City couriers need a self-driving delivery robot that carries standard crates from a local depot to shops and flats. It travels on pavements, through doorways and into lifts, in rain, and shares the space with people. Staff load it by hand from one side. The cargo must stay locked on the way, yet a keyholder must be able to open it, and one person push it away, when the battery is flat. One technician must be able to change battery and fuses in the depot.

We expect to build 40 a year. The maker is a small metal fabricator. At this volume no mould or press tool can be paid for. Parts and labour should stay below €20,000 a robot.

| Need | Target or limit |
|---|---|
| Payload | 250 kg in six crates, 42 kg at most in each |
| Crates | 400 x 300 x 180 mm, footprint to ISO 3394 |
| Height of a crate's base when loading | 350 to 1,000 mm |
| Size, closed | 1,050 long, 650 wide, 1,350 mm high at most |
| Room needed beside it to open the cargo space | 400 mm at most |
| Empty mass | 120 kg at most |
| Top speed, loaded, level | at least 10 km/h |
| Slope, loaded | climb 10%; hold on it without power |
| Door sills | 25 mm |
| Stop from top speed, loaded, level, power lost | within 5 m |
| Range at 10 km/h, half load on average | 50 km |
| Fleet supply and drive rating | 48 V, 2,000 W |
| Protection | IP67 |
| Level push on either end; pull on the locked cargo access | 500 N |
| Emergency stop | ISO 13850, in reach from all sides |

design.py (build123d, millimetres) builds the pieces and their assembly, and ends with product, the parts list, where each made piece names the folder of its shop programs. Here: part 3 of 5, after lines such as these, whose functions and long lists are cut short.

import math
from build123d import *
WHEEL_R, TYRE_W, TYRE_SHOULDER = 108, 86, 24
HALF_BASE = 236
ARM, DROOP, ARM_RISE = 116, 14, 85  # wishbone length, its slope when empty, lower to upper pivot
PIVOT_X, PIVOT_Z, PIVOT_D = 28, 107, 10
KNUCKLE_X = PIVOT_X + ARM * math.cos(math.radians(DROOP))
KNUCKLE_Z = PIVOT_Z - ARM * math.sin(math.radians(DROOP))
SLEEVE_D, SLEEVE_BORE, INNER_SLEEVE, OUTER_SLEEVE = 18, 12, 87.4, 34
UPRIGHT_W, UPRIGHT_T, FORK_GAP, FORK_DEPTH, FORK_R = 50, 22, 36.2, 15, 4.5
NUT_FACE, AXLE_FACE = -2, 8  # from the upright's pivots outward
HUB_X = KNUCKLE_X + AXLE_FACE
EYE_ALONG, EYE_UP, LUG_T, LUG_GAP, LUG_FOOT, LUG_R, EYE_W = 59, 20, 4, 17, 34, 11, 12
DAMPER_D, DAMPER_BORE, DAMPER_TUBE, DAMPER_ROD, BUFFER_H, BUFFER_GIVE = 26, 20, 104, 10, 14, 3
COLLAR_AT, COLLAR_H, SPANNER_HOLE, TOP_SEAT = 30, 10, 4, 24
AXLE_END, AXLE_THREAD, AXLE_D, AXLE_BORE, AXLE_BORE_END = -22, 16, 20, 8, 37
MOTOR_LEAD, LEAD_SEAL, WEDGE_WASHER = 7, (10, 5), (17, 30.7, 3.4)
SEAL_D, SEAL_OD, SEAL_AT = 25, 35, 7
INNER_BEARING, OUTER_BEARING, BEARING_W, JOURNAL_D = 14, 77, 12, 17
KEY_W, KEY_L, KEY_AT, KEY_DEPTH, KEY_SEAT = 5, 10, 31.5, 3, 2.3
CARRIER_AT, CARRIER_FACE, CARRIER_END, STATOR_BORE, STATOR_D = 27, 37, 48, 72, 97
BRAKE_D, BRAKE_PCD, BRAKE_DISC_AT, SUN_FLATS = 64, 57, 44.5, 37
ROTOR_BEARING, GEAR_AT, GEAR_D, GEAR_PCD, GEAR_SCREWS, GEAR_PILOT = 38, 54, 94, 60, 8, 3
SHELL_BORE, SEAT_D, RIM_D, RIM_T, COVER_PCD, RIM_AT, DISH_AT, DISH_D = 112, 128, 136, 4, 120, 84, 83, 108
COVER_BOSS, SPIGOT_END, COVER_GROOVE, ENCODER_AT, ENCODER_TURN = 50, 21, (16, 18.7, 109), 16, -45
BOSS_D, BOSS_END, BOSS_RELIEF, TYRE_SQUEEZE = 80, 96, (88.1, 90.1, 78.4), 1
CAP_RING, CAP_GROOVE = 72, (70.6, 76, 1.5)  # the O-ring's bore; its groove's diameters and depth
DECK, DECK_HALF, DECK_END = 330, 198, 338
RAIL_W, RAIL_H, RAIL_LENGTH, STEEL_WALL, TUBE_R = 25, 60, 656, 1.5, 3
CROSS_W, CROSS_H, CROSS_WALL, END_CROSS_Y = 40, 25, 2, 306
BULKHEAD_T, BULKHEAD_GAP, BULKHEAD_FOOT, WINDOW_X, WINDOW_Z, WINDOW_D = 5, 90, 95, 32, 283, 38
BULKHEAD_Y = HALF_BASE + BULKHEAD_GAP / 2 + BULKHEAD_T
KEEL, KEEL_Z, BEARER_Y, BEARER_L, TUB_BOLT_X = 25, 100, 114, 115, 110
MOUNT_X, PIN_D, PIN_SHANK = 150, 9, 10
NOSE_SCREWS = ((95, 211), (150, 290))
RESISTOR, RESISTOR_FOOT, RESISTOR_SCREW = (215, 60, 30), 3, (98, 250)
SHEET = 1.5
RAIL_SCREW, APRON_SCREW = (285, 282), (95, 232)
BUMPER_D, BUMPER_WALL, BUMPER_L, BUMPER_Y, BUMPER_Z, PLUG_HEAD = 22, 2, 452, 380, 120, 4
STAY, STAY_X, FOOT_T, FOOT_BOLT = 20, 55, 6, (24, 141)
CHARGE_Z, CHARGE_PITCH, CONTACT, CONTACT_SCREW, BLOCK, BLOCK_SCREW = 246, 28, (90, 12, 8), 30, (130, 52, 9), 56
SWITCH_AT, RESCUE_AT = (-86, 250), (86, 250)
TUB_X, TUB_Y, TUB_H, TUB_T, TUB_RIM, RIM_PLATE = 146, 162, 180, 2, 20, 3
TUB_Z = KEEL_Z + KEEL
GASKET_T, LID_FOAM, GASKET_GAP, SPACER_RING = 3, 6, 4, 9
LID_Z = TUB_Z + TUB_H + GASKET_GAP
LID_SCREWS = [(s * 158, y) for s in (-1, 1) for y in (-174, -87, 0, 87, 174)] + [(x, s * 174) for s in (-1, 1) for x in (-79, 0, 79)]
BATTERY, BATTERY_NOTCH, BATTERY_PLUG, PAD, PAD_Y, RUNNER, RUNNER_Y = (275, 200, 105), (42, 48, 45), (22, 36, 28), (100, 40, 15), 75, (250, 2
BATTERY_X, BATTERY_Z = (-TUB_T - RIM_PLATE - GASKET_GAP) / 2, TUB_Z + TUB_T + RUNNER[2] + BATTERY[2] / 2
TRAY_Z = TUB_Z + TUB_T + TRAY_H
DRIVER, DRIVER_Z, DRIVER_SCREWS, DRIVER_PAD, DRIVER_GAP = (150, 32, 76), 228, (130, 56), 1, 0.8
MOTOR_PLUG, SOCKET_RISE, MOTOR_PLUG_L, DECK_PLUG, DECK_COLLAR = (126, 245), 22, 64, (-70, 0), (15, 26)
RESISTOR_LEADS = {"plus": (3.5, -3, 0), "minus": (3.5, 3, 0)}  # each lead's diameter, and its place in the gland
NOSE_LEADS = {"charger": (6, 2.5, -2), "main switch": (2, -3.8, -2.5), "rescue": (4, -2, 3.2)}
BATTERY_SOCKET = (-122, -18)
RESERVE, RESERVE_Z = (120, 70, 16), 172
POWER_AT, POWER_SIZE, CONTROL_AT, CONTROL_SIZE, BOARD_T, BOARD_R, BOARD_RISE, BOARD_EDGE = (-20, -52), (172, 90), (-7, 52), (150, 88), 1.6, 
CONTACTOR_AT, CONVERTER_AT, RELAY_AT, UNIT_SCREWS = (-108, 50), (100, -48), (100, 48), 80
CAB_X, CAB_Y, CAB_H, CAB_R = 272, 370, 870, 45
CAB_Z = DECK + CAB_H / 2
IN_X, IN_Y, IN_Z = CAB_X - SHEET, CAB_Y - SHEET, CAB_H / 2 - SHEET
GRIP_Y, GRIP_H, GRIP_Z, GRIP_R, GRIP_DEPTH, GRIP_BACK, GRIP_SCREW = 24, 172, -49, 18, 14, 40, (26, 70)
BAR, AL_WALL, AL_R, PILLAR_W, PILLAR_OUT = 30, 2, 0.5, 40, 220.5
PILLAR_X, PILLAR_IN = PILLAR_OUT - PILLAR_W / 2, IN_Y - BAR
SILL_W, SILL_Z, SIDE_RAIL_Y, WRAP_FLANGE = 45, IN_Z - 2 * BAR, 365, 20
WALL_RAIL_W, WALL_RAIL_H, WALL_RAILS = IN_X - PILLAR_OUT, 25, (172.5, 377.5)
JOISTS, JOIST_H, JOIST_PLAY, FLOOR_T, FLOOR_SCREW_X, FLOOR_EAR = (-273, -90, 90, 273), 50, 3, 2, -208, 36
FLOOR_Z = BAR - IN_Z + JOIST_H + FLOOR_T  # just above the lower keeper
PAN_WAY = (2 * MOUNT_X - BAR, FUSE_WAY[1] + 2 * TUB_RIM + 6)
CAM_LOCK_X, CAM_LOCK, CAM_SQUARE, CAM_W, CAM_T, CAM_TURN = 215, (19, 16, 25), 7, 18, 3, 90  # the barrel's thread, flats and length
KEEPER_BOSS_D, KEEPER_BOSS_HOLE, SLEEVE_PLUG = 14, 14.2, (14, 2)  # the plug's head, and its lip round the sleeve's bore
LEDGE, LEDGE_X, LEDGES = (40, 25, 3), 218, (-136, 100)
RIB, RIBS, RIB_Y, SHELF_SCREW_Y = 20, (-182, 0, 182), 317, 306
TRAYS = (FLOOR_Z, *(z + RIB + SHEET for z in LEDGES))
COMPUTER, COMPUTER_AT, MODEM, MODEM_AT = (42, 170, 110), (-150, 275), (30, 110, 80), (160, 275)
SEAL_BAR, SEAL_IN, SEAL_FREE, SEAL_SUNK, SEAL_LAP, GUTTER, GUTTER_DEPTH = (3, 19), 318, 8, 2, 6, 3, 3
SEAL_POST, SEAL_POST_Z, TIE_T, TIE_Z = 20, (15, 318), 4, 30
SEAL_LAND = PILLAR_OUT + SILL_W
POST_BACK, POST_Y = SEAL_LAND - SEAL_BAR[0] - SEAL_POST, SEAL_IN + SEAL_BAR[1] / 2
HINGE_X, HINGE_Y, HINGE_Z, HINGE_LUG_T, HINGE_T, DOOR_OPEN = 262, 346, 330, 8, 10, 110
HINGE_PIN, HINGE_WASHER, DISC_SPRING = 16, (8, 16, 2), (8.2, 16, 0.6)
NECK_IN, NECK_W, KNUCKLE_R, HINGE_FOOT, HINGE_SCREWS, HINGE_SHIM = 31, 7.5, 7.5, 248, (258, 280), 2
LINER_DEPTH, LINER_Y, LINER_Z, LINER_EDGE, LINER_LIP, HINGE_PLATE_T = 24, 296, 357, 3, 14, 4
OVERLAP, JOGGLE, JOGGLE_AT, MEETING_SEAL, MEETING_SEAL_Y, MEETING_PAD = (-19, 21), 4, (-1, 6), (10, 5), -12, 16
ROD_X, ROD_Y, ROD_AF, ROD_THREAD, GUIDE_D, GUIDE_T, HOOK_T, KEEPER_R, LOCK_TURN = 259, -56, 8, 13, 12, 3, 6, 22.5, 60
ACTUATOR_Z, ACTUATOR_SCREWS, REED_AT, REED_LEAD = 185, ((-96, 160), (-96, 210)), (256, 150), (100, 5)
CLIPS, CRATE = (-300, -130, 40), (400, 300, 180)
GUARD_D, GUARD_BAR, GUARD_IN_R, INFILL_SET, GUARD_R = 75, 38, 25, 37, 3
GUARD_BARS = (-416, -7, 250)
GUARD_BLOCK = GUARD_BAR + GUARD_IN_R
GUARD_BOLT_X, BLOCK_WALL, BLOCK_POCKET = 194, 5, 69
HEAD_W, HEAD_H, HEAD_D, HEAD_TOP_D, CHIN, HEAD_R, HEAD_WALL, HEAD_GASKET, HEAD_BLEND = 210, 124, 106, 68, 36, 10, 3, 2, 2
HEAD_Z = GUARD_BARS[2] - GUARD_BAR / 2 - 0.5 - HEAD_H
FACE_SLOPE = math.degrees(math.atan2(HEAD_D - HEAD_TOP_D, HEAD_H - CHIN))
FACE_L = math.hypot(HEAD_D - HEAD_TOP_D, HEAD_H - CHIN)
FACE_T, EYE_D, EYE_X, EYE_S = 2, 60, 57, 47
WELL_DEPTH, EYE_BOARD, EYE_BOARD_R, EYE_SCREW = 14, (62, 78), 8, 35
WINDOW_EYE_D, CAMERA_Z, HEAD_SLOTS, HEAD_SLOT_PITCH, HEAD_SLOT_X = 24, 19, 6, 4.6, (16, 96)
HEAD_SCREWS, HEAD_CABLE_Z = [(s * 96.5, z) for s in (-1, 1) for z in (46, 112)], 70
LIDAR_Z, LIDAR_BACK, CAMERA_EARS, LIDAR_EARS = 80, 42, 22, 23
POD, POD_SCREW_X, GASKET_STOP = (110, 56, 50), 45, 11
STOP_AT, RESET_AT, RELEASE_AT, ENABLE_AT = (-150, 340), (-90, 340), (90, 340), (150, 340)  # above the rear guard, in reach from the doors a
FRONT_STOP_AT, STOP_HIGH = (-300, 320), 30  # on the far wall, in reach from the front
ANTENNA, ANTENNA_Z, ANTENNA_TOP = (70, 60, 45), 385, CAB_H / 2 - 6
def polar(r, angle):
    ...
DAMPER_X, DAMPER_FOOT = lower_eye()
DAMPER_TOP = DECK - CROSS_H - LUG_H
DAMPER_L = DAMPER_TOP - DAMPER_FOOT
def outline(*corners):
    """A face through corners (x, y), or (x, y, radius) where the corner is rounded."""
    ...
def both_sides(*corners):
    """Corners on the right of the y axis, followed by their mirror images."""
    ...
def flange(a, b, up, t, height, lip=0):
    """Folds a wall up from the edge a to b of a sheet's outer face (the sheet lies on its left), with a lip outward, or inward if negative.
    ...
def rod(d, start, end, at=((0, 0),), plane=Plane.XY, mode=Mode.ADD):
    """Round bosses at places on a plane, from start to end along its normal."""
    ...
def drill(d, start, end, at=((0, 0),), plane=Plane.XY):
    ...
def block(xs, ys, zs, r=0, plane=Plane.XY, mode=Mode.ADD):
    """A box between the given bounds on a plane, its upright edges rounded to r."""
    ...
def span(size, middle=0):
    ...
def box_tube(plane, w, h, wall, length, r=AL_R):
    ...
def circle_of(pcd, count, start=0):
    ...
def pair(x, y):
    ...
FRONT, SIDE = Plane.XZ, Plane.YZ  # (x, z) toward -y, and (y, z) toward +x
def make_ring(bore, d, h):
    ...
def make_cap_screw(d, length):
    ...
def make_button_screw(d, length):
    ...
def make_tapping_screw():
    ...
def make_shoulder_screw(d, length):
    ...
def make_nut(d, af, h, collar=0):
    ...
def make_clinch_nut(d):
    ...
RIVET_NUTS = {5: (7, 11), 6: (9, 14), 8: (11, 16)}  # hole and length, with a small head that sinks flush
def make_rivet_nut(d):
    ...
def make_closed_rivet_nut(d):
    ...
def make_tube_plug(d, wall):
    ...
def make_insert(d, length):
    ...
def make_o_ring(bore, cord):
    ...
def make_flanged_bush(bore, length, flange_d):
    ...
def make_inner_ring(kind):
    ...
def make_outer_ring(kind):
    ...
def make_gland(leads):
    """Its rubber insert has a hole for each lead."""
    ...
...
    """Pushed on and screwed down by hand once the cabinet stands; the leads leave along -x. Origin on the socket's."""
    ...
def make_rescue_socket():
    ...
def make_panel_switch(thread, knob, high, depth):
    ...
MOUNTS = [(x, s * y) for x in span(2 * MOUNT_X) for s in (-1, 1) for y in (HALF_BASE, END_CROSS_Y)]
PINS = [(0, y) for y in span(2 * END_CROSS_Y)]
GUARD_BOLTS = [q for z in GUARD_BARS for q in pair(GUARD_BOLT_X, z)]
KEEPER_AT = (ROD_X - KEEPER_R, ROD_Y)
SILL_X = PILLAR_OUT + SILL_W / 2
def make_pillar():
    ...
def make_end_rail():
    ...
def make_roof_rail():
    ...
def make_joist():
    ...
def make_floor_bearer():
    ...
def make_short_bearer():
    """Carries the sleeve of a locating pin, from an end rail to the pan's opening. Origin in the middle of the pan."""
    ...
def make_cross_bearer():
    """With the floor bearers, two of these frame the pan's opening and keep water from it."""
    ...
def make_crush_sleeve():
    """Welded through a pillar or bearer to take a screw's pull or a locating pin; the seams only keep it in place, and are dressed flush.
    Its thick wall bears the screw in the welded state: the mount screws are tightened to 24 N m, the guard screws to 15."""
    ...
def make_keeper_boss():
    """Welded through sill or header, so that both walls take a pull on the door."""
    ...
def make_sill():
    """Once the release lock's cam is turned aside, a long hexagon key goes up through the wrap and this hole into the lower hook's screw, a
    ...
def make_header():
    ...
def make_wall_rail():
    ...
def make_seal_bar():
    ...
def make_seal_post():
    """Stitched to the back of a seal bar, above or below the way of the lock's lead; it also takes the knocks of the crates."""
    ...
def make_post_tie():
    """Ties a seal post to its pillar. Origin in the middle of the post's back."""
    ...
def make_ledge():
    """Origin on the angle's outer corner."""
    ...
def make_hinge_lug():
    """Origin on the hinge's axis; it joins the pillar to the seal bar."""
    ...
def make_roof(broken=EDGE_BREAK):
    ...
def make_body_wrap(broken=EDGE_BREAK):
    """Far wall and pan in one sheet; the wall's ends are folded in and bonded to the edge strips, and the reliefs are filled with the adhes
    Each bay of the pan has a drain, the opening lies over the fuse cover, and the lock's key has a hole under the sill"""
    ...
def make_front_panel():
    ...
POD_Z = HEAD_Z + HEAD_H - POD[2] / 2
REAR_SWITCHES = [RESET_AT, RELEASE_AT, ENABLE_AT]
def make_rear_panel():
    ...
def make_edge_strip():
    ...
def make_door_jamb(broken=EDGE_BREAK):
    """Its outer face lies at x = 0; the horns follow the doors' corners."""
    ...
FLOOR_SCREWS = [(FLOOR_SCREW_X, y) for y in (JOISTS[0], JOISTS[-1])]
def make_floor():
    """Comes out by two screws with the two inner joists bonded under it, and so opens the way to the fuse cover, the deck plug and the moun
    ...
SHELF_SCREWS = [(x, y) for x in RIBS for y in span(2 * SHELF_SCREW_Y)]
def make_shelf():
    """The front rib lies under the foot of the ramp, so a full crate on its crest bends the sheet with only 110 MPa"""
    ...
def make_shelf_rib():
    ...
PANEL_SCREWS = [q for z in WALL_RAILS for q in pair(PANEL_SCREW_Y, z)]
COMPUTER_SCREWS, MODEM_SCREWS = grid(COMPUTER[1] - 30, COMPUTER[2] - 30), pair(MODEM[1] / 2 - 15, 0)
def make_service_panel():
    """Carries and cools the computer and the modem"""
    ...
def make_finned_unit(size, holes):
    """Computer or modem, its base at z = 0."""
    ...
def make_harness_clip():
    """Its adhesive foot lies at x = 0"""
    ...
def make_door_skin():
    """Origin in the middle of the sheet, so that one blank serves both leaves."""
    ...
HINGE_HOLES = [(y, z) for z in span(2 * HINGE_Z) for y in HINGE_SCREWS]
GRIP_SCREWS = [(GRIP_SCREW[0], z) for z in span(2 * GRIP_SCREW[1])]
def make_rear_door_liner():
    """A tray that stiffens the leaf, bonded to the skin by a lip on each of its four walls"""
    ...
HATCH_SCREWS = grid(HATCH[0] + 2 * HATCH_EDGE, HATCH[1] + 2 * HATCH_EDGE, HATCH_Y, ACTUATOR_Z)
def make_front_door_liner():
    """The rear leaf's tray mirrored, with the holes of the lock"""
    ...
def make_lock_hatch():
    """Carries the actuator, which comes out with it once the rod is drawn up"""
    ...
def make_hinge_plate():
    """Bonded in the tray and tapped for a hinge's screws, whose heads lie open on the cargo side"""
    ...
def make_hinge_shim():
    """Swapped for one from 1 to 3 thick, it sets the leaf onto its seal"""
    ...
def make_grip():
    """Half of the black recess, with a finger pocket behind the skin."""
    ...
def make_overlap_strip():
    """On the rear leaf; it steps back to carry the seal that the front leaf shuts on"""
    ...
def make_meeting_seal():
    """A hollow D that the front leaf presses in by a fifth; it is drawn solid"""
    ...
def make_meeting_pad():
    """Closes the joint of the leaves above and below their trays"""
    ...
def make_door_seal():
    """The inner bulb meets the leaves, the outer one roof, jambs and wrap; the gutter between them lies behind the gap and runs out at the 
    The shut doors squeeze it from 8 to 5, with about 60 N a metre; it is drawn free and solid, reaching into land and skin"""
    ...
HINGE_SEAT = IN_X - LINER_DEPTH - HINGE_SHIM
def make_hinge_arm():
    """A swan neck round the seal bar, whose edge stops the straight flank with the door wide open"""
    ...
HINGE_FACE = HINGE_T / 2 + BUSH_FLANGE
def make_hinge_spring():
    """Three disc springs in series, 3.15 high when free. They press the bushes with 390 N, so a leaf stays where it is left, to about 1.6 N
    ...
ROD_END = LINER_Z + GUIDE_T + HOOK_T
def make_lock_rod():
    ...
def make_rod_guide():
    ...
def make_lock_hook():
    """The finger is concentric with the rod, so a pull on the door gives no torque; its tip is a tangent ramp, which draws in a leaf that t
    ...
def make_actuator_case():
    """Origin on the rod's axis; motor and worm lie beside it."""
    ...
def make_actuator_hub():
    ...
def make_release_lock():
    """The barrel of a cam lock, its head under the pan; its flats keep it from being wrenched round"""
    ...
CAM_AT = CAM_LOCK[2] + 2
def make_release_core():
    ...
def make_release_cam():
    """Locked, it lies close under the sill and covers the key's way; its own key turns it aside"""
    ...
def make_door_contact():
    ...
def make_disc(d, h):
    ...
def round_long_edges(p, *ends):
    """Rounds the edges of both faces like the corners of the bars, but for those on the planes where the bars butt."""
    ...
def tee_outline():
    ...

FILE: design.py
def tee_pocket():
    x, y, w = GUARD_BAR / 2 - BLOCK_WALL, GUARD_BAR / 2 + GUARD_IN_R - BLOCK_WALL, BLOCK_WALL
    return outline((x, -y, 9), (x, y, 9), (-x, y, 9), (-x, x, 16), (-y, x, 9), (-y, -x, 9), (-x, -x, 16), (-x, -y, 9))


def make_guard_tee():
    """Origin where the middle lines of the two bars meet."""
    reach = GUARD_BAR / 2 + GUARD_IN_R
    with BuildPart() as p:
        extrude(tee_outline(), amount=GUARD_D)
        round_long_edges(p, FRONT.offset(reach), FRONT.offset(-reach), SIDE.offset(-reach))
        extrude(tee_pocket(), amount=BLOCK_POCKET, mode=Mode.SUBTRACT)
    return p.part


def make_guard_cross_bar():
    with BuildPart() as p:
        box_tube(SIDE, GUARD_BAR, GUARD_D, AL_WALL, 2 * (CAB_X - GUARD_BLOCK), GUARD_R)
        drill(RIVET_NUTS[8][0], -GUARD_D, 0, pair(GUARD_BOLT_X, 0))
    return p.part


def guard_opening(k):
    """Height and middle of the lower (0) or upper (1) opening."""
    return GUARD_BARS[k + 1] - GUARD_BARS[k] - GUARD_BAR, (GUARD_BARS[k + 1] + GUARD_BARS[k]) / 2


def make_guard_side_bar(k):
    with BuildPart() as p:
        box_tube(FRONT, GUARD_BAR, GUARD_D, AL_WALL, guard_opening(k)[0] - 2 * GUARD_IN_R, GUARD_R)
    return p.part


def make_guard_lower_bar():
    return make_guard_side_bar(0)


def make_guard_upper_bar():
    return make_guard_side_bar(1)


def make_guard_infill():
    """Its face lies at z = 0; the flanges are bonded to the bars, and the open corners drain it."""
    x, y, r = CAB_X - GUARD_BAR - 2 * SHEET, guard_opening(0)[0] / 2 - 2 * SHEET, GUARD_IN_R - 2 * SHEET
    with BuildPart() as p:
        block((-x, x), (-y, y), (-SHEET, 0), r)
        for s in (-1, 1):
            flange((s * x, s * (y - r), 0), (s * x, s * (r - y), 0), (0, 0, -1), SHEET, 20)
            flange((s * (r - x), s * y, 0), (s * (x - r), s * y, 0), (0, 0, -1), SHEET, 20)
    return p.part


# Head and rear pod. The head's back lies at y = 0, its underside at z = 0

FACE = Plane((0, -HEAD_D, CHIN), x_dir=(1, 0, 0), z_dir=(0, *polar(1, 180 - FACE_SLOPE)))
EYES = pair(EYE_X, EYE_S)
EYE_SCREWS = [(x, s + d) for x, s in EYES for d in span(2 * EYE_SCREW)]
CAMERA_BACK, SPEAKER_X = HEAD_D - 20, sum(HEAD_SLOT_X) / 2
LIDAR_SCREWS = [(0, LIDAR_Z + z) for z in span(2 * LIDAR_EARS)]


def head_body(inset):
    """The head's side view, cut to its rounded front view; inset from the outside."""
    front, kink = inset - HEAD_D, CHIN - inset * math.tan(math.radians(FACE_SLOPE / 2))
    side = outline((0, -1), (0, HEAD_H), (inset / math.cos(math.radians(FACE_SLOPE)) - HEAD_TOP_D, HEAD_H), (front, kink), (front, -1))
    wall = min(inset, HEAD_WALL)
    with BuildPart() as p:
        extrude(FRONT * both_sides((HEAD_W / 2 - wall, wall, HEAD_R - wall), (HEAD_W / 2 - wall, HEAD_H - wall, 3)), amount=HEAD_D)
        extrude(SIDE * side, amount=HEAD_W, both=True, mode=Mode.INTERSECT)
        if not inset:
            chin, face = (p.faces().filter_by(Plane(origin=(0, 0, 0), z_dir=way)).sort_by(Axis.Y)[0].edges() for way in (FRONT.z_dir, FACE.z_dir))
            fillet([e for e in chin + face if not (e in chin and e in face)], HEAD_BLEND)
    return p.part


def face_outline(gap):
    return both_sides((HEAD_W / 2 - 3 - gap, 2 + gap, 2), (HEAD_W / 2 - 3 - gap, FACE_L - 3 - gap, 2))


def grille_outline(gap):
    return both_sides((HEAD_W / 2 - 3 - gap, 3 + gap, HEAD_R - 3), (HEAD_W / 2 - 3 - gap, CHIN - 1.5 - gap, 1))


def make_head_shell():
    """Rebates for face and grille outside."""
    skin = FACE_T + HEAD_WALL
    with BuildPart() as p:
        add(head_body(0))
        add(head_body(skin), mode=Mode.SUBTRACT)
        rod(EYE_D + 4, -WELL_DEPTH, -skin + 1, EYES, FACE)
        rod(7, -WELL_DEPTH, -skin + 1, EYE_SCREWS, FACE)
        for x, z in HEAD_SCREWS:
            block(span(14, x), span(20, z), (0, 14), 5, FRONT)
        rod(7, CAMERA_BACK + 2, HEAD_D - skin + 1, pair(CAMERA_EARS, CAMERA_Z), FRONT)
        rod(7, LIDAR_BACK + 2, HEAD_D, LIDAR_SCREWS, FRONT)
        add(head_body(0), mode=Mode.INTERSECT)
        extrude(FACE * face_outline(0), amount=-FACE_T, mode=Mode.SUBTRACT)
        extrude(FRONT.offset(HEAD_D) * grille_outline(0), amount=-FACE_T, mode=Mode.SUBTRACT)
        drill(EYE_D - 3, -WELL_DEPTH, 0, EYES, FACE)
        drill(2.3, -WELL_DEPTH, -4, EYE_SCREWS, FACE)
        drill(WINDOW_EYE_D - 4, HEAD_D - skin - 1, HEAD_D, [(0, CAMERA_Z)], FRONT)
        block(span(34), span(26, LIDAR_Z), (LIDAR_BACK, HEAD_D), 3, FRONT, Mode.SUBTRACT)
        for x in span(2 * SPEAKER_X):
            block(span(50, x), span(18, CAMERA_Z), (HEAD_D - skin - 1, HEAD_D), 8, FRONT, Mode.SUBTRACT)
        drill(2.3, CAMERA_BACK, CAMERA_BACK + 12, pair(CAMERA_EARS, CAMERA_Z), FRONT)
        drill(2.3, LIDAR_BACK, LIDAR_BACK + 12, LIDAR_SCREWS, FRONT)
        rod(GASKET_STOP, -HEAD_GASKET, 0, HEAD_SCREWS, FRONT)
        drill(6, -HEAD_GASKET, 9, HEAD_SCREWS, FRONT)
    return p.part


def make_face():
    """Black to the eye and clear to the lidar."""
    with BuildPart() as p:
        extrude(face_outline(0.3), amount=FACE_T)
        drill(EYE_D + 0.3, 0, FACE_T, EYES)
    return p.part


def make_eye_diffuser():
    return make_disc(EYE_D, FACE_T)


def make_camera_window():
    return make_disc(WINDOW_EYE_D, FACE_T)


def make_head_grille():
    with BuildPart() as p:
        extrude(grille_outline(0.3), amount=FACE_T)
        drill(WINDOW_EYE_D + 0.3, 0, FACE_T, [(0, CAMERA_Z)])
        with BuildSketch():
            with Locations(*pair(SPEAKER_X, CAMERA_Z)), GridLocations(0, HEAD_SLOT_PITCH, 1, HEAD_SLOTS):
                SlotOverall(HEAD_SLOT_X[1] - HEAD_SLOT_X[0], 2.2)
        extrude(amount=FACE_T, mode=Mode.SUBTRACT)
    return p.part


def make_eye_board():
    """Its parts and the ends of its lead are cast in clear polyurethane, which is left out"""
    with BuildPart() as p:
        block(span(EYE_BOARD[0]), span(EYE_BOARD[1]), (0, BOARD_T), EYE_BOARD_R)
        drill(3.2, 0, BOARD_T, [(0, y) for y in span(2 * EYE_SCREW)])
    return p.part


def make_head_gasket():
    """Soft closed-cell EPDM sponge, 20 kPa at 25%, so that the thin panel keeps it squeezed between the screws"""
    with BuildPart() as p:
        block(span(HEAD_W - 1), (0.5, HEAD_H - 0.5), (0, GASKET_T), HEAD_R)
        block(span(HEAD_W - 40), (8, HEAD_H - 8), (0, GASKET_T), HEAD_R, mode=Mode.SUBTRACT)
        drill(GASKET_STOP + 0.5, 0, GASKET_T, HEAD_SCREWS)
    return p.part


def make_sensor(w, h, depth, ears):
    """Camera or lidar, looking along +z, with two ears on its back."""
    with BuildPart() as p:
        block(span(w), span(h), (0, depth), 3)
        block(span(2 * ears + 8), span(9), (0, 2), 3)
        drill(3.2, 0, 2, pair(ears, 0))
    return p.part


def make_speaker():
    with BuildPart() as p:
        block(span(58), span(24), (-3, 0), 10)
        rod(18, -12, -3)
        block(span(48), span(16), (-1, 0), 7, mode=Mode.SUBTRACT)
    return p.part


POD_CAMERA = POD[1] - 20

def make_rear_pod():
    """Holds the rear camera; its back lies at z = 0"""
    w, depth, h = POD
    with BuildPart() as p:
        block(span(w), span(h), (0, depth), 8)
        block(span(w - 2 * HEAD_WALL), span(h - 2 * HEAD_WALL), (0, depth - FACE_T - HEAD_WALL), 5, mode=Mode.SUBTRACT)
        for x in span(2 * POD_SCREW_X):
            block(span(16, x), span(16), (0, 14), 5)
        rod(7, POD_CAMERA + 2, depth - 1, pair(CAMERA_EARS, -6))
        drill(WINDOW_EYE_D - 4, POD_CAMERA, depth, [(0, -6)])
        drill(WINDOW_EYE_D + 0.3, depth - FACE_T, depth, [(0, -6)])
        drill(2.3, POD_CAMERA, POD_CAMERA + 12, pair(CAMERA_EARS, -6))
        rod(GASKET_STOP, -HEAD_GASKET, 0, pair(POD_SCREW_X, 0))
        drill(6, -HEAD_GASKET, 9, pair(POD_SCREW_X, 0))
    return p.part


def make_pod_gasket():
    """Of the same sponge as the head's"""
    w, _, h = POD
    with BuildPart() as p:
        block(span(w), span(h), (0, GASKET_T), 8)
        block(span(2 * POD_SCREW_X - 22), span(h - 16), (0, GASKET_T), 5, mode=Mode.SUBTRACT)
        drill(GASKET_STOP + 0.5, 0, GASKET_T, pair(POD_SCREW_X, 0))
    return p.part


def make_antenna():
    """Origin on its stud; its top stands out at the roof's edge, under open sky"""
    w, h, depth = ANTENNA
    with BuildPart() as p:
        block(span(w), span(h, ANTENNA_TOP - ANTENNA_Z - h / 2), (0, depth), 8)
        fillet(p.edges().group_by(Axis.Z)[-1], 4)
        rod(16, -10, 0)
    return p.part


# Places

def facing(x, y, z, way, x_dir=None):
    return Location(Plane((x, y, z), x_dir=x_dir, z_dir=way))


UP, DOWN, LEFT, RIGHT, AHEAD, BACK = (0, 0, 1), (0, 0, -1), (1, 0, 0), (-1, 0, 0), (0, -1, 0), (0, 1, 0)
FLIP, HALF_TURN = Rot(180, 0, 0), Rot(0, 0, 180)
ENDS = [Location(), HALF_TURN]  # front and rear, or left and right
CORNERS = {"front left": (1, -1), "front right": (-1, -1), "rear left": (1, 1), "rear right": (-1, 1)}
SIGNS = list(CORNERS.values())
LEVELS = (0, ARM_RISE)
AXLES = [Pos(0, sy * HALF_BASE, 0) * ENDS[sx < 0] for sx, sy in SIGNS]
HUBS = [c * Pos(HUB_X, 0, WHEEL_R) * Rot(0, 90, 0) for c in AXLES]
LOWER_ARMS, UPPER_ARMS = ([c * Pos(PIVOT_X, 0, PIVOT_Z + rise) * Rot(0, DROOP, 0) for c in AXLES] for rise in LEVELS)
ARMS = LOWER_ARMS + UPPER_ARMS
DAMPERS = [c * Pos(DAMPER_X, 0, DAMPER_FOOT) for c in AXLES]
CABINET = Pos(0, 0, CAB_Z)
GUARDS = [CABINET * e * Location(FRONT.offset(CAB_Y)) for e in ENDS]
DOORS = CABINET * Pos(IN_X, 0, 0)
LOCK = CABINET * Pos(ROD_X, ROD_Y, 0)
RELEASE_LOCK = Pos(CAM_LOCK_X, ROD_Y, DECK)
STOPS = [GUARDS[1] * Pos(*STOP_AT, 0), CABINET * facing(-CAB_X, *FRONT_STOP_AT, RIGHT)]
HEAD = CABINET * Pos(0, -CAB_Y - HEAD_GASKET, HEAD_Z)
REAR_POD = GUARDS[1] * Pos(0, POD_Z, HEAD_GASKET)
ANTENNA_PLACE = GUARDS[1] * Pos(0, ANTENNA_Z, 0)
NOSES = [e * Pos(0, -DECK_END, 0) for e in ENDS]
CHARGER = NOSES[1] * Location(FRONT.offset(SHEET)) * Pos(0, CHARGE_Z, 0)
DRIVERS = [e * facing(0, TUB_T + DRIVER_GAP - TUB_Y, DRIVER_Z, BACK, RIGHT) for e in ENDS]
GLANDS = [e * facing(-WINDOW_X, -TUB_Y, WINDOW_Z, AHEAD, LEFT) for e in ENDS]
MOTOR_SOCKETS = [facing(sx * MOTOR_PLUG[0], sy * TUB_Y, MOTOR_PLUG[1], (0, sy, 0), DOWN) for sx, sy in SIGNS]
TUB_SIDE, TUB_TOP = facing(-TUB_X - RIM_PLATE, 0, BATTERY_Z, RIGHT, AHEAD), Pos(0, 0, LID_Z + TUB_T)
BATTERY_DOOR, FUSE_COVER = (land * Pos(0, 0, GASKET_GAP) for land in (TUB_SIDE, TUB_TOP))
HATCH_NUTS = [land * Pos(u, v, 0) for land, screws in ((TUB_SIDE, BATTERY_SCREWS), (TUB_TOP, FUSE_SCREWS)) for u, v in screws]
DECK_SOCKET = FUSE_COVER * Pos(*DECK_PLUG, TUB_T)
RESISTOR_PLACE = facing(0, -BULKHEAD_Y, RESISTOR_SCREW[1], AHEAD, LEFT)
HINGES = [CABINET * Pos(HINGE_X, s * HINGE_Y, z) for s in (-1, 1) for z in span(2 * HINGE_Z)]
WIRED_PILLARS = (0, 1, 3)
PIN_WAYS = (1, -1, 1, -1)  # the pins' heads face each other


def on_face(u, v, depth):
    return HEAD * Location(FACE) * Pos(u, v, -depth)


def in_head(x, z, forward):
    return HEAD * Location(FRONT) * Pos(x, z, forward)


def across(x, half, z):
    """At each corner: a screw along y with its head toward the nose, and the place of its nut."""
    return [(facing(sx * x, sy * (HALF_BASE + half), z, (0, sy, 0)), facing(sx * x, sy * (HALF_BASE - half), z, (0, -sy, 0))) for sx, sy in SIGNS]


INNER_PIVOTS = [p for rise in LEVELS for p in across(PIVOT_X, BULKHEAD_Y - HALF_BASE, PIVOT_Z + rise)]
OUTER_PIVOTS = [p for rise in LEVELS for p in across(KNUCKLE_X, UPRIGHT_W / 2, KNUCKLE_Z + rise)]
DAMPER_PIVOTS = [p for z in (DAMPER_FOOT, DAMPER_TOP) for p in across(DAMPER_X, LUG_GAP / 2 + LUG_T, z)]


def copies(piece, places):
    return [place * piece for place in places]


def in_hubs(piece, z=0, at=((0, 0),), flip=False):
    return copies(piece, [h * Pos(x, y, z) * (FLIP if flip else Location()) for h in HUBS for x, y in at])


if __name__ == "__main__":
    nut_face, gasket_at = NUT_FACE - AXLE_FACE, Pos(0, 0, -(GASKET_GAP + LID_FOAM) / 2)
    m8_washer, m4_clinch, m5_clinch, tapper = make_ring(8.4, 16, 1.6), make_clinch_nut(4), make_clinch_nut(5), make_tapping_screw()
    assembly = Compound(children=[
        Pos(0, 0, KEEL_Z + KEEL / 2) * make_keel(),  # Keel-1
        *copies(make_tub_bearer(), [e * Pos((KEEL + BEARER_L) / 2, y, KEEL_Z + KEEL / 2) for e in ENDS for y in span(2 * BEARER_Y)]),  # Tub bearer
        *copies(make_bulkhead(), [Pos(0, s * HALF_BASE + s * y, 0) for s in (-1, 1) for y in span(BULKHEAD_GAP + BULKHEAD_T)]),  # Bulkhead
        *copies(make_shear_web(), [e * Pos(0, -HALF_BASE, 0) for e in ENDS]),  # Shear web
        *copies(make_frame_rail(), [e * Pos(DECK_HALF - RAIL_W / 2, 0, DECK - RAIL_H / 2) for e in ENDS]),  # Frame rail
        *copies(make_damper_beam(), [e * Pos(0, -HALF_BASE, DECK - CROSS_H / 2) for e in ENDS]),  # Damper beam
        *copies(make_end_beam(), [e * Pos(0, -END_CROSS_Y, DECK - CROSS_H / 2) for e in ENDS]),  # End beam
        *copies(make_damper_lug(), [a * Pos(EYE_ALONG, y, EYE_UP) * Rot(90, 0, 0) for a in LOWER_ARMS for y in span(LUG_GAP + LUG_T)]
                + [c * Pos(DAMPER_X, y, DAMPER_TOP) * Rot(-90, 0, 0) for c in AXLES for y in span(LUG_GAP + LUG_T)]),  # Damper lug
        *copies(make_nose_post(), [e * facing(x, -BULKHEAD_Y, z, AHEAD) for e in ENDS for s in NOSE_SCREWS for x, z in pair(*s)]),  # Nose post
        *copies(make_locating_pin(), [e * Pos(0, -END_CROSS_Y, DECK) for e in ENDS]),  # Locating pin
        *copies(make_nut(8, 14, 6.5), [e * facing(x, BULKHEAD_T - BULKHEAD_Y, z, BACK) for e in ENDS for x, z in pair(*FOOT_BOLT)]),  # Weld nut
        *copies(make_rivet_nut(8), [Pos(x, y, DECK) for x, y in MOUNTS]),  # Deck nut
        *copies(make_closed_rivet_nut(6), [Pos(x, y, TUB_Z) for x, y in TUB_BOLTS]),  # Tub nut
        *copies(make_rivet_nut(5), [e * facing(DECK_HALF, y, z, LEFT) for e in ENDS for y, z in pair(*RAIL_SCREW)]),  # Rail nut

        *copies(make_lower_arm_plate(), LOWER_ARMS),  # Lower arm plate
        *copies(make_upper_arm_plate(), UPPER_ARMS),  # Upper arm plate
        *copies(make_inner_sleeve(), [a * facing(0, -INNER_SLEEVE / 2, 0, BACK) for a in ARMS]),  # Inner sleeve
        *copies(make_outer_sleeve(), [a * facing(ARM, -OUTER_SLEEVE / 2, 0, BACK) for a in ARMS]),  # Outer sleeve
        *copies(make_flanged_bush(PIVOT_D, 10, SLEEVE_D), [a * facing(x, s * w / 2, 0, (0, s, 0)) for a in ARMS for x, w in ((0, INNER_SLEEVE), (ARM, OUTER_SLEEVE)) for s in (-1, 1)]),  # Arm bush
        *copies(make_shoulder_screw(PIVOT_D, 100), [p[0] for p in INNER_PIVOTS]),  # Inner pivot screw
        *copies(make_shoulder_screw(PIVOT_D, 50), [p[0] for p in OUTER_PIVOTS]),  # Outer pivot screw
        *copies(make_shoulder_screw(PIVOT_D, LUG_GAP + 2 * LUG_T), [p[0] for p in DAMPER_PIVOTS]),  # Damper screw
        *copies(make_nut(8, 13, 6.8, 2.4), [p[1] for p in INNER_PIVOTS + OUTER_PIVOTS + DAMPER_PIVOTS]),  # Pivot nut
        *copies(make_upright(), [c * Pos(KNUCKLE_X, 0, KNUCKLE_Z) for c in AXLES]),  # Upright
        *copies(make_damper_body(), DAMPERS),  # Damper body
        *copies(make_damper_rod(), [d * Pos(0, 0, DAMPER_L) for d in DAMPERS]),  # Damper rod
        *copies(make_ring(DAMPER_ROD, DAMPER_D - 2, BUFFER_H), [d * Pos(0, 0, BUFFER_AT) for d in DAMPERS]),  # Bump buffer
        *copies(make_spring_collar(), [d * Pos(0, 0, z) for z in (COLLAR_AT, COLLAR_AT - COLLAR_H) for d in DAMPERS]),  # Spring collar
        *copies(make_spring(), [d * Pos(0, 0, COLLAR_AT + COLLAR_H) for d in DAMPERS]),  # Spring

        *in_hubs(make_axle()),  # Axle
        *in_hubs(make_ring(MOTOR_LEAD, LEAD_SEAL[0] + 0.6, LEAD_SEAL[1]), AXLE_END),  # Lead seal
        *in_hubs(make_ring(*WEDGE_WASHER), nut_face - WEDGE_WASHER[2]),  # Axle washer
        *in_hubs(make_nut(AXLE_THREAD, 24, 8), nut_face - WEDGE_WASHER[2] - 8),  # Axle nut
        *in_hubs(make_hub_cover()),  # Hub cover
        *in_hubs(make_shaft_seal(), SEAL_AT + 0.5),  # Shaft seal
        *in_hubs(make_o_ring(COVER_GROOVE[2], 2), (COVER_GROOVE[0] + COVER_GROOVE[1]) / 2),  # Cover O-ring
        *in_hubs(make_inner_ring("6004"), INNER_BEARING),  # Inner bearing inner ring
        *in_hubs(make_outer_ring("6004"), INNER_BEARING),  # Inner bearing outer ring
        *in_hubs(make_ring(COVER_BOSS + 0.04, COVER_BOSS + 8, 6), ENCODER_AT),  # Encoder ring
        *copies(make_encoder_head(), [h * Rot(0, 0, ENCODER_TURN) for h in HUBS]),  # Encoder head
        *copies(make_key(), [h * Location(FRONT) * Pos(0, KEY_AT, AXLE_D / 2 - KEY_DEPTH) for h in HUBS]),  # Axle key
        *in_hubs(make_stator_carrier()),  # Stator carrier
        *in_hubs(make_stator()),  # Stator
        *in_hubs(make_brake_coil()),  # Brake coil
        *in_hubs(make_brake_disc()),  # Brake disc
        *in_hubs(make_cap_screw(3, 16), CARRIER_AT, circle_of(BRAKE_PCD, 3), True),  # Brake screw
        *in_hubs(make_ring(AXLE_D + 0.05, 24, 1), CARRIER_FACE),  # Bearing shim
        *copies(make_inner_ring("6804"), [h * Pos(0, 0, ROTOR_BEARING + z) for h in HUBS for z in (0, 7)]),  # Rotor bearing inner ring
        *copies(make_outer_ring("6804"), [h * Pos(0, 0, ROTOR_BEARING + z) for h in HUBS for z in (0, 7)]),  # Rotor bearing outer ring
        *in_hubs(make_rotor_bell()),  # Rotor bell
        *in_hubs(make_magnet_ring()),  # Magnet ring
        *in_hubs(make_sun_shaft()),  # Sun shaft
        *in_hubs(make_middle_carrier()),  # Middle carrier
        *in_hubs(make_planet_carrier()),  # Planet carrier
        *in_hubs(make_ring_gear()),  # Ring gear
        *in_hubs(make_hub_shell()),  # Hub shell
        *in_hubs(make_inner_ring("6203"), OUTER_BEARING),  # Outer bearing inner ring
        *in_hubs(make_outer_ring("6203"), OUTER_BEARING),  # Outer bearing outer ring
        *in_hubs(make_cap_screw(4, 10), DISH_AT, circle_of(GEAR_PCD, GEAR_SCREWS)),  # Gear screw
        *in_hubs(make_cap_screw(4, 12), INNER_BEARING - RIM_T, circle_of(COVER_PCD, 6), True),  # Hub screw
        *in_hubs(make_ring(8.4, 24, 2), OUTER_BEARING + BEARING_W),  # Axle end washer
        *in_hubs(make_button_screw(8, 16), OUTER_BEARING + BEARING_W + 2),  # Axle end screw
        *in_hubs(make_o_ring(CAP_RING, 2), BOSS_END - CAP_GROOVE[2] + 1),  # Cap O-ring
        *in_hubs(make_hub_cap()),  # Hub cap
        *in_hubs(make_tyre()),  # Tyre

        Pos(0, 0, TUB_Z) * make_tub(),  # Tub-1
        *copies(make_tub_end(), [e * Pos(0, TUB_T - TUB_Y, TUB_Z) for e in ENDS]),  # Tub end
        TUB_SIDE * Pos(0, 0, -RIM_PLATE) * make_tub_side(),  # Tub side-1
        Pos(0, 0, TUB_Z + TUB_H - RIM_PLATE) * make_tub_rim(),  # Tub rim-1
        *copies(m5_clinch, [facing(x, y, TUB_Z + TUB_H - RIM_PLATE, DOWN) for x, y in LID_SCREWS]),  # Lid nut
        *copies(make_driver_pad(), [d * Pos(0, 0, -DRIVER_GAP) for d in DRIVERS]),  # Driver pad
        *copies(make_ring(4.3, SPACER_RING, DRIVER_GAP), [d * Pos(u, v, -DRIVER_GAP) for d in DRIVERS for u, v in DRIVER_HOLES]),  # Driver washer
        *copies(make_driver(), DRIVERS),  # Motor driver
        *copies(make_button_screw(4, 10), [d * facing(u, v, -DRIVER_GAP - TUB_T, DOWN) for d in DRIVERS for u, v in DRIVER_HOLES]),  # Driver screw
        *copies(make_motor_socket(), MOTOR_SOCKETS),  # Motor socket
        *copies(make_motor_plug(), [s * facing(0, 0, SOCKET_RISE, LEFT) for s in MOTOR_SOCKETS]),  # Motor plug
        GLANDS[0] * make_gland(RESISTOR_LEADS),  # Resistor gland-1
        GLANDS[1] * make_gland(NOSE_LEADS),  # Charge gland-1
        BATTERY_DOOR * Pos(*VENT_AT, TUB_T) * make_vent(),  # Tub vent-1
        *copies(make_nut(20, 24, 5), [place * Pos(0, 0, -TUB_T) * FLIP for place in GLANDS + MOTOR_SOCKETS] + [BATTERY_DOOR * Pos(*VENT_AT, 0) * FLIP]),  # Gland nut
        *copies(make_battery_runner(), [Pos(0, y, z) for z in (TUB_Z + TUB_T, TRAY_Z - TUB_T - RUNNER[2]) for y in span(2 * RUNNER_Y)]),  # Battery runner
        *copies(make_battery_pad(), [facing(TUB_X - TUB_T, y, BATTERY_Z, RIGHT, UP) for y in span(2 * PAD_Y)] + [BATTERY_DOOR * facing(u, 0, 0, DOWN, BACK) for u in span(2 * PAD_Y)]),  # Battery pad
        Pos(BATTERY_X, 0, BATTERY_Z) * make_battery(),  # Battery-1
        Pos(*BATTERY_SOCKET, BATTERY_Z + PLUG_FLOOR) * make_battery_plug(),  # Battery plug-1
        Pos(0, 0, TUB_Z + TUB_T) * make_electronics_deck(),  # Electronics deck-1
        facing(0, BATTERY[1] / 2 + 0.5 + TUB_T, RESERVE_Z, BACK, LEFT) * make_reserve_battery(),  # Reserve battery-1
        *copies(make_cap_screw(6, 16), [Pos(x, y, TUB_Z + 2 * TUB_T) for x, y in TUB_BOLTS]),  # Tub screw
        *copies(make_ring(3, 4.2, 8), [Pos(x, y, TRAY_Z - TUB_T) for x, y in STANDOFFS]),  # Standoff
        *copies(m4_clinch, [facing(x, y, TRAY_Z - TUB_T, DOWN) for x, y in UNIT_HOLES]),  # Unit nut
        Pos(*POWER_AT, TRAY_Z + BOARD_RISE) * make_power_board(),  # Power board-1
        Pos(*CONTROL_AT, TRAY_Z + BOARD_RISE) * make_controller_board(),  # Controller board-1
        *copies(make_button_screw(3, 6), [Pos(x, y, TRAY_Z + BOARD_RISE + BOARD_T) for x, y in STANDOFFS]),  # Board screw
        Pos(*CONTACTOR_AT, TRAY_Z) * make_footed_unit(42, 50, 46, 20),  # Contactor-1
        Pos(*CONVERTER_AT, TRAY_Z) * make_footed_unit(58, 66, 30, 3),  # Converter-1
        Pos(*RELAY_AT, TRAY_Z) * make_footed_unit(45, 66, 40, 2),  # Safety relay-1
        *copies(make_button_screw(4, 6), [Pos(x, y, TRAY_Z + 2) for x, y in UNIT_HOLES]),  # Unit screw
        Pos(0, 0, LID_Z) * gasket_at * make_lid_gasket(),  # Lid gasket-1
        *copies(make_ring(5.3, SPACER_RING, GASKET_GAP), [Pos(x, y, TUB_Z + TUB_H) for x, y in LID_SCREWS] + HATCH_NUTS),  # Lid spacer
        Pos(0, 0, LID_Z) * make_tub_lid(),  # Tub lid-1
        *copies(make_button_screw(5, 12), [Pos(x, y, LID_Z + TUB_T) for x, y in LID_SCREWS]),  # Lid screw
        *copies(make_closed_rivet_nut(5), HATCH_NUTS),  # Tub hatch nut
        BATTERY_DOOR * gasket_at * make_battery_door_gasket(),  # Battery door gasket-1
        BATTERY_DOOR * make_battery_door(),  # Battery door-1
        FUSE_COVER * gasket_at * make_fuse_cover_gasket(),  # Fuse cover gasket-1
        FUSE_COVER * make_fuse_cover(),  # Fuse cover-1
        *copies(make_button_screw(5, 16), [nut * Pos(0, 0, GASKET_GAP + TUB_T) for nut in HATCH_NUTS]),  # Tub hatch screw
        DECK_SOCKET * make_deck_socket(),  # Deck socket-1
        DECK_SOCKET * make_deck_plug(),  # Deck plug-1
        TUB_TOP * make_deck_collar(),  # Deck collar-1
        FUSE_COVER * Pos(*DECK_PLUG, 0) * FLIP * make_nut(25, 30, 5),  # Connector nut-1
        RESISTOR_PLACE * make_braking_resistor(),  # Braking resistor-1
        *copies(make_button_screw(5, 8), [RESISTOR_PLACE * Pos(u, v, RESISTOR_FOOT) for u, v in pair(RESISTOR_SCREW[0], 0)]),  # Resistor screw

        *copies(make_bumper_foot(), [e * Pos(0, -BULKHEAD_Y, 0) for e in ENDS]),  # Bumper foot
        *copies(make_bumper_stay(), [e * Pos(x, -BUMPER_Y, BUMPER_Z) for e in ENDS for x in span(2 * STAY_X)]),  # Bumper stay
        *copies(make_bumper_tube(), [e * Pos(0, -BUMPER_Y, BUMPER_Z) for e in ENDS]),  # Bumper tube
        *copies(make_tube_plug(BUMPER_D, BUMPER_WALL), [facing(sx * BUMPER_L / 2, sy * BUMPER_Y, BUMPER_Z, (sx, 0, 0)) for sx, sy in SIGNS]),  # Bumper plug
        *copies(make_cap_screw(8, 20), [e * facing(x, -BULKHEAD_Y - FOOT_T, z, AHEAD) for e in ENDS for x, z in pair(*FOOT_BOLT)]),  # Bumper screw
        NOSES[0] * make_nose(),  # Nose-1
        NOSES[1] * make_rear_nose(),  # Rear nose-1
        *copies(make_button_screw(5, 12), [n * facing(x, -SHEET, z, AHEAD) for n in NOSES for s in NOSE_SCREWS for x, z in pair(*s)]),  # Nose screw
        CHARGER * make_charge_block(),  # Charge block-1
        *copies(make_charge_contact(), [CHARGER * Pos(0, z, BLOCK[2] - 4) for z in span(CHARGE_PITCH)]),  # Charge contact
        *copies(make_cap_screw(4, 14), [CHARGER * facing(x, z, -3, DOWN) for x, z in CONTACT_SCREWS]),  # Contact screw
        *copies(make_insert(4, 6), [CHARGER * facing(x, z, 0, DOWN) for x, z in pair(BLOCK_SCREW, 0)]),  # Block insert
        *copies(make_button_screw(4, 6), [CHARGER * facing(x, z, -SHEET, DOWN) for x, z in pair(BLOCK_SCREW, 0)]),  # Block screw
        NOSES[1] * facing(SWITCH_AT[0], -SHEET, SWITCH_AT[1], AHEAD) * make_panel_switch(19, 16, 9, 24),  # Main switch-1
        NOSES[1] * facing(RESCUE_AT[0], -SHEET, RESCUE_AT[1], AHEAD) * make_rescue_socket(),  # Rescue socket-1
        *copies(make_nut(19, 22, 3), [NOSES[1] * facing(x, 0, z, BACK) for x, z in (SWITCH_AT, RESCUE_AT)] + [GUARDS[1] * facing(x, z, -SHEET, DOWN) for x, z in REAR_SWITCHES]
                + [RELEASE_LOCK * Pos(0, 0, SHEET) * Rot(0, 0, 30)]),  # Switch nut
        *copies(make_side_cover(), [e * Pos(DECK_HALF, 0, 0) for e in ENDS]),  # Side cover
        *copies(make_skirt(), ENDS),  # Skirt
        *copies(make_insert(5, 8), [e * facing(DECK_HALF, y, z, LEFT) for e in ENDS for y, z in pair(*APRON_SCREW)]),  # Skirt insert
        *copies(make_button_screw(5, 10), [e * facing(DECK_HALF + SHEET, y, z, LEFT) for e in ENDS for y, z in pair(*RAIL_SCREW) + pair(*APRON_SCREW)]),  # Cover screw

        *copies(make_pillar(), [CABINET * Pos(sx * PILLAR_X, sy * (IN_Y - BAR / 2), 0) * ENDS[sx < 0] for sx, sy in SIGNS]),  # Pillar
        *copies(make_end_rail(), [CABINET * Pos(0, y, z) for z in span(2 * IN_Z - BAR) for y in span(2 * IN_Y - BAR)]),  # End rail
        *copies(make_roof_rail(), [CABINET * Pos(x, 0, IN_Z - BAR / 2) for x in span(2 * PILLAR_OUT - BAR)[::-1]]),  # Roof rail
        *copies(make_floor_bearer(), [CABINET * Pos(x, 0, BAR / 2 - IN_Z) for x in span(2 * MOUNT_X)]),  # Floor bearer
        *copies(make_cross_bearer(), [CABINET * Pos(0, y, BAR / 2 - IN_Z) for y in span(PAN_WAY[1] + BAR)]),  # Cross bearer
        *copies(make_short_bearer(), [CABINET * e * Pos(0, 0, BAR / 2 - IN_Z) for e in ENDS[::-1]]),  # Short bearer
        *copies(make_joist(), [CABINET * Pos(0 if abs(y) > PAN_WAY[1] / 2 else -JOIST_PLAY, y, FLOOR_Z - FLOOR_T - JOIST_H / 2) for y in JOISTS]),  # Joist
        *copies(make_crush_sleeve(), [CABINET * Pos(x, y, -IN_Z) for x, y in MOUNTS] + [g * facing(x, z, -SHEET, DOWN) for g in GUARDS for x, z in GUARD_BOLTS]
                + [CABINET * Pos(x, y, -IN_Z) for x, y in PINS]),  # Crush sleeve
        *copies(make_tube_plug(*SLEEVE_PLUG), [CABINET * Pos(x, y, BAR - IN_Z) for x, y in PINS]),  # Sleeve plug
        CABINET * Pos(SILL_X, 0, -SILL_Z - BAR / 2) * make_sill(),  # Sill-1

        CABINET * Pos(SILL_X, 0, SILL_Z + BAR / 2) * make_header(),  # Header-1
        *copies(make_wall_rail(), [CABINET * Pos(-PILLAR_OUT - WALL_RAIL_W / 2, 0, z) for z in WALL_RAILS]),  # Wall rail
        *copies(make_seal_bar(), [CABINET * Pos(SEAL_LAND, y, 0) for y in span(2 * SEAL_IN + SEAL_BAR[1])]),  # Seal bar
        *copies(make_seal_post(), [CABINET * Pos(POST_BACK + SEAL_POST / 2, y, z) for y in span(2 * POST_Y) for z in span(sum(SEAL_POST_Z))]),  # Seal post
        *copies(make_post_tie(), [CABINET * Pos(POST_BACK, s * POST_Y, z) * (FLIP if s < 0 else Location()) for s in (-1, 1) for z in span(2 * TIE_Z)]),  # Post tie
        *copies(make_ledge(), [CABINET * e * Pos(0, PILLAR_IN, z) for z in LEDGES for e in ENDS[::-1]]),  # Ledge
        *copies(make_hinge_lug(), [h * Pos(0, 0, -PIN_WAYS[k] * (HINGE_FACE + HINGE_LUG_T / 2)) * (FLIP if k < 2 else Location()) for k, h in enumerate(HINGES)]),  # Hinge lug
        *copies(m5_clinch, [CABINET * facing(x, y, z - LEDGE[2], DOWN) for z in LEDGES for x, y in SHELF_SCREWS]),  # Ledge nut
        *copies(make_rivet_nut(5), [CABINET * facing(-PILLAR_OUT, y, z, LEFT) for y, z in PANEL_SCREWS]),  # Panel nut
        *copies(make_keeper_boss(), [CABINET * facing(*KEEPER_AT, s * SILL_Z, (0, 0, -s)) for s in (-1, 1)]),  # Keeper boss
        *copies(make_shoulder_screw(8, 16), [CABINET * facing(*KEEPER_AT, s * (SILL_Z - 16), (0, 0, -s)) for s in (-1, 1)]),  # Keeper
        *copies(make_door_contact(), [CABINET * Pos(REED_AT[0], y, SILL_Z) for y in span(2 * REED_AT[1])]),  # Door contact
        CABINET * Pos(SEAL_LAND - SEAL_SUNK, 0, 0) * make_door_seal(),  # Door seal-1
        CABINET * Pos(0, 0, FLOOR_Z) * make_floor(),  # Floor-1
        *copies(make_rivet_nut(5), [CABINET * Pos(x, y, FLOOR_Z - FLOOR_T) for x, y in FLOOR_SCREWS]),  # Floor nut
        *copies(make_button_screw(5, 10), [CABINET * Pos(x, y, FLOOR_Z) for x, y in FLOOR_SCREWS]),  # Floor screw
        *copies(m8_washer, [CABINET * Pos(x, y, BAR - IN_Z) for x, y in MOUNTS]),  # Mount washer
        *copies(make_cap_screw(8, 50), [CABINET * Pos(x, y, BAR - IN_Z + 1.6) for x, y in MOUNTS]),  # Mount screw
        CABINET * Pos(-PILLAR_OUT, 0, 0) * make_service_panel(),  # Service panel-1
        CABINET * facing(-PILLAR_OUT, *COMPUTER_AT, RIGHT, AHEAD) * make_finned_unit(COMPUTER, COMPUTER_SCREWS),  # Computer-1
        CABINET * facing(-PILLAR_OUT, *MODEM_AT, RIGHT, AHEAD) * make_finned_unit(MODEM, MODEM_SCREWS),  # Modem-1
        *copies(make_button_screw(4, 10), [CABINET * facing(AL_WALL - PILLAR_OUT, y + u, z + v, LEFT) for (y, z), holes in ((COMPUTER_AT, COMPUTER_SCREWS), (MODEM_AT, MODEM_SCREWS)) for u, v in holes]),  # Computer screw
        *copies(make_button_screw(5, 12), [CABINET * facing(AL_WALL - PILLAR_OUT, y, z, LEFT) for y, z in PANEL_SCREWS]),  # Panel screw
        *copies(make_shelf(), [CABINET * Pos(0, 0, z) for z in TRAYS[1:]]),  # Shelf
        *copies(make_shelf_rib(), [CABINET * Pos(x, 0, z + RIB / 2) for z in LEDGES for x in RIBS]),  # Shelf rib
        *copies(make_button_screw(5, 8), [CABINET * Pos(x, y, z + SHEET) for z in LEDGES for x, y in SHELF_SCREWS]),  # Shelf screw
        CABINET * make_body_wrap(),  # Body wrap-1
        *copies(make_harness_clip(), [CABINET * Pos(-IN_X, 0, z) for z in CLIPS]),  # Harness clip
        RELEASE_LOCK * make_release_lock(),  # Release lock-1
        RELEASE_LOCK * make_release_core(),  # Release core-1
        RELEASE_LOCK * make_release_cam(),  # Release cam-1
        RELEASE_LOCK * Pos(0, 0, CAM_AT + CAM_T) * make_button_screw(4, 6),  # Cam screw-1
        CABINET * make_roof(),  # Roof-1
        CABINET * Pos(0, -IN_Y, 0) * make_front_panel(),  # Front panel-1
        CABINET * HALF_TURN * Pos(0, -IN_Y, 0) * make_rear_panel(),  # Rear panel-1
        *copies(make_edge_strip(), [CABINET * Pos(sx * CAB_X, sy * (CAB_Y - SHEET / 2), 0) * ENDS[sx < 0] for sx, sy in SIGNS]),  # Edge strip
        *copies(make_door_jamb(), [CABINET * Pos(CAB_X, 0, 0) * turned for turned in (FLIP, Location())]),  # Door jamb

        *copies(make_hinge_arm(), [h * (FLIP if k < 2 else Location()) for k, h in enumerate(HINGES)]),  # Hinge arm
        *copies(make_flanged_bush(8, 5.5, 15), [h * facing(0, 0, s * HINGE_T / 2, (0, 0, s)) for h in HINGES for s in (-1, 1)]),  # Hinge bush
        *copies(make_ring(*HINGE_WASHER), [h * facing(0, 0, s * HINGE_FACE, (0, 0, s)) for h, s in zip(HINGES, PIN_WAYS)]),  # Hinge washer
        *copies(make_hinge_spring(), [h * facing(0, 0, s * (HINGE_FACE + HINGE_WASHER[2]), (0, 0, s)) for h, s in zip(HINGES, PIN_WAYS)]),  # Hinge spring
        *copies(make_shoulder_screw(8, HINGE_PIN), [h * facing(0, 0, s * (HINGE_PIN - HINGE_FACE), (0, 0, s)) for h, s in zip(HINGES, PIN_WAYS)]),  # Hinge pin
        *copies(make_door_skin(), [DOORS * Pos(SHEET / 2, 0, 0) * e for e in ENDS[::-1]]),  # Door skin
        DOORS * make_front_door_liner(),  # Front door liner-1
        DOORS * make_rear_door_liner(),  # Rear door liner-1
        *copies(make_hinge_plate(), [DOORS * facing(SHEET - LINER_DEPTH, s * sum(HINGE_SCREWS) / 2, z, LEFT, BACK) for s in (-1, 1) for z in span(2 * HINGE_Z)]),  # Hinge plate
        *copies(make_hinge_shim(), [CABINET * facing(HINGE_SEAT, s * sum(HINGE_SCREWS) / 2, z, LEFT, BACK) for s in (-1, 1) for z in span(2 * HINGE_Z)]),  # Hinge shim
        *copies(make_cap_screw(4, 16), [CABINET * facing(HINGE_SEAT - NECK_W, s * y, z, RIGHT) for s in (-1, 1) for y, z in HINGE_HOLES]),  # Hinge screw
        *copies(make_grip(), [DOORS * Pos(0, 0, GRIP_Z) * turned for turned in (FLIP, Location())]),  # Grip
        *copies(tapper, [DOORS * facing(-LINER_DEPTH, s * y, GRIP_Z + z, RIGHT) for s in (-1, 1) for y, z in GRIP_SCREWS]),  # Grip screw
        *copies(make_disc(10, 3), [CABINET * Pos(REED_AT[0], y, LINER_Z) for y in span(2 * REED_AT[1])]),  # Door magnet
        DOORS * Pos(-LINER_DEPTH, 0, 0) * make_overlap_strip(),  # Overlap strip-1
        DOORS * Pos(-LINER_DEPTH - JOGGLE, MEETING_SEAL_Y, 0) * make_meeting_seal(),  # Meeting seal-1
        *copies(make_meeting_pad(), [DOORS * Pos(-LINER_DEPTH, 0, z) for z in span(LINER_Z + SILL_Z)]),  # Meeting pad
        DOORS * Pos(-LINER_DEPTH, 0, 0) * make_lock_hatch(),  # Lock hatch-1
        *copies(m4_clinch, [DOORS * facing(SHEET - LINER_DEPTH, y, z, LEFT) for y, z in HATCH_SCREWS]),  # Hatch nut
        *copies(make_button_screw(4, 6), [DOORS * facing(-LINER_DEPTH - AL_WALL, y, z, RIGHT) for y, z in HATCH_SCREWS]),  # Hatch screw
        LOCK * Pos(0, 0, ACTUATOR_Z) * make_actuator_case(),  # Lock actuator-1
        LOCK * Pos(0, 0, ACTUATOR_Z) * make_actuator_hub(),  # Actuator hub-1
        *copies(make_button_screw(4, 8), [DOORS * facing(-LINER_DEPTH - AL_WALL, y, z, RIGHT) for y, z in ACTUATOR_SCREWS]),  # Actuator screw
        LOCK * make_lock_rod(),  # Lock rod-1
        *copies(make_rod_guide(), [LOCK * facing(0, 0, s * LINER_Z, (0, 0, s), LEFT) for s in (-1, 1)]),  # Rod guide
        *copies(make_lock_hook(), [LOCK * Pos(0, 0, z) for z in span(2 * ROD_END - HOOK_T)]),  # Lock hook
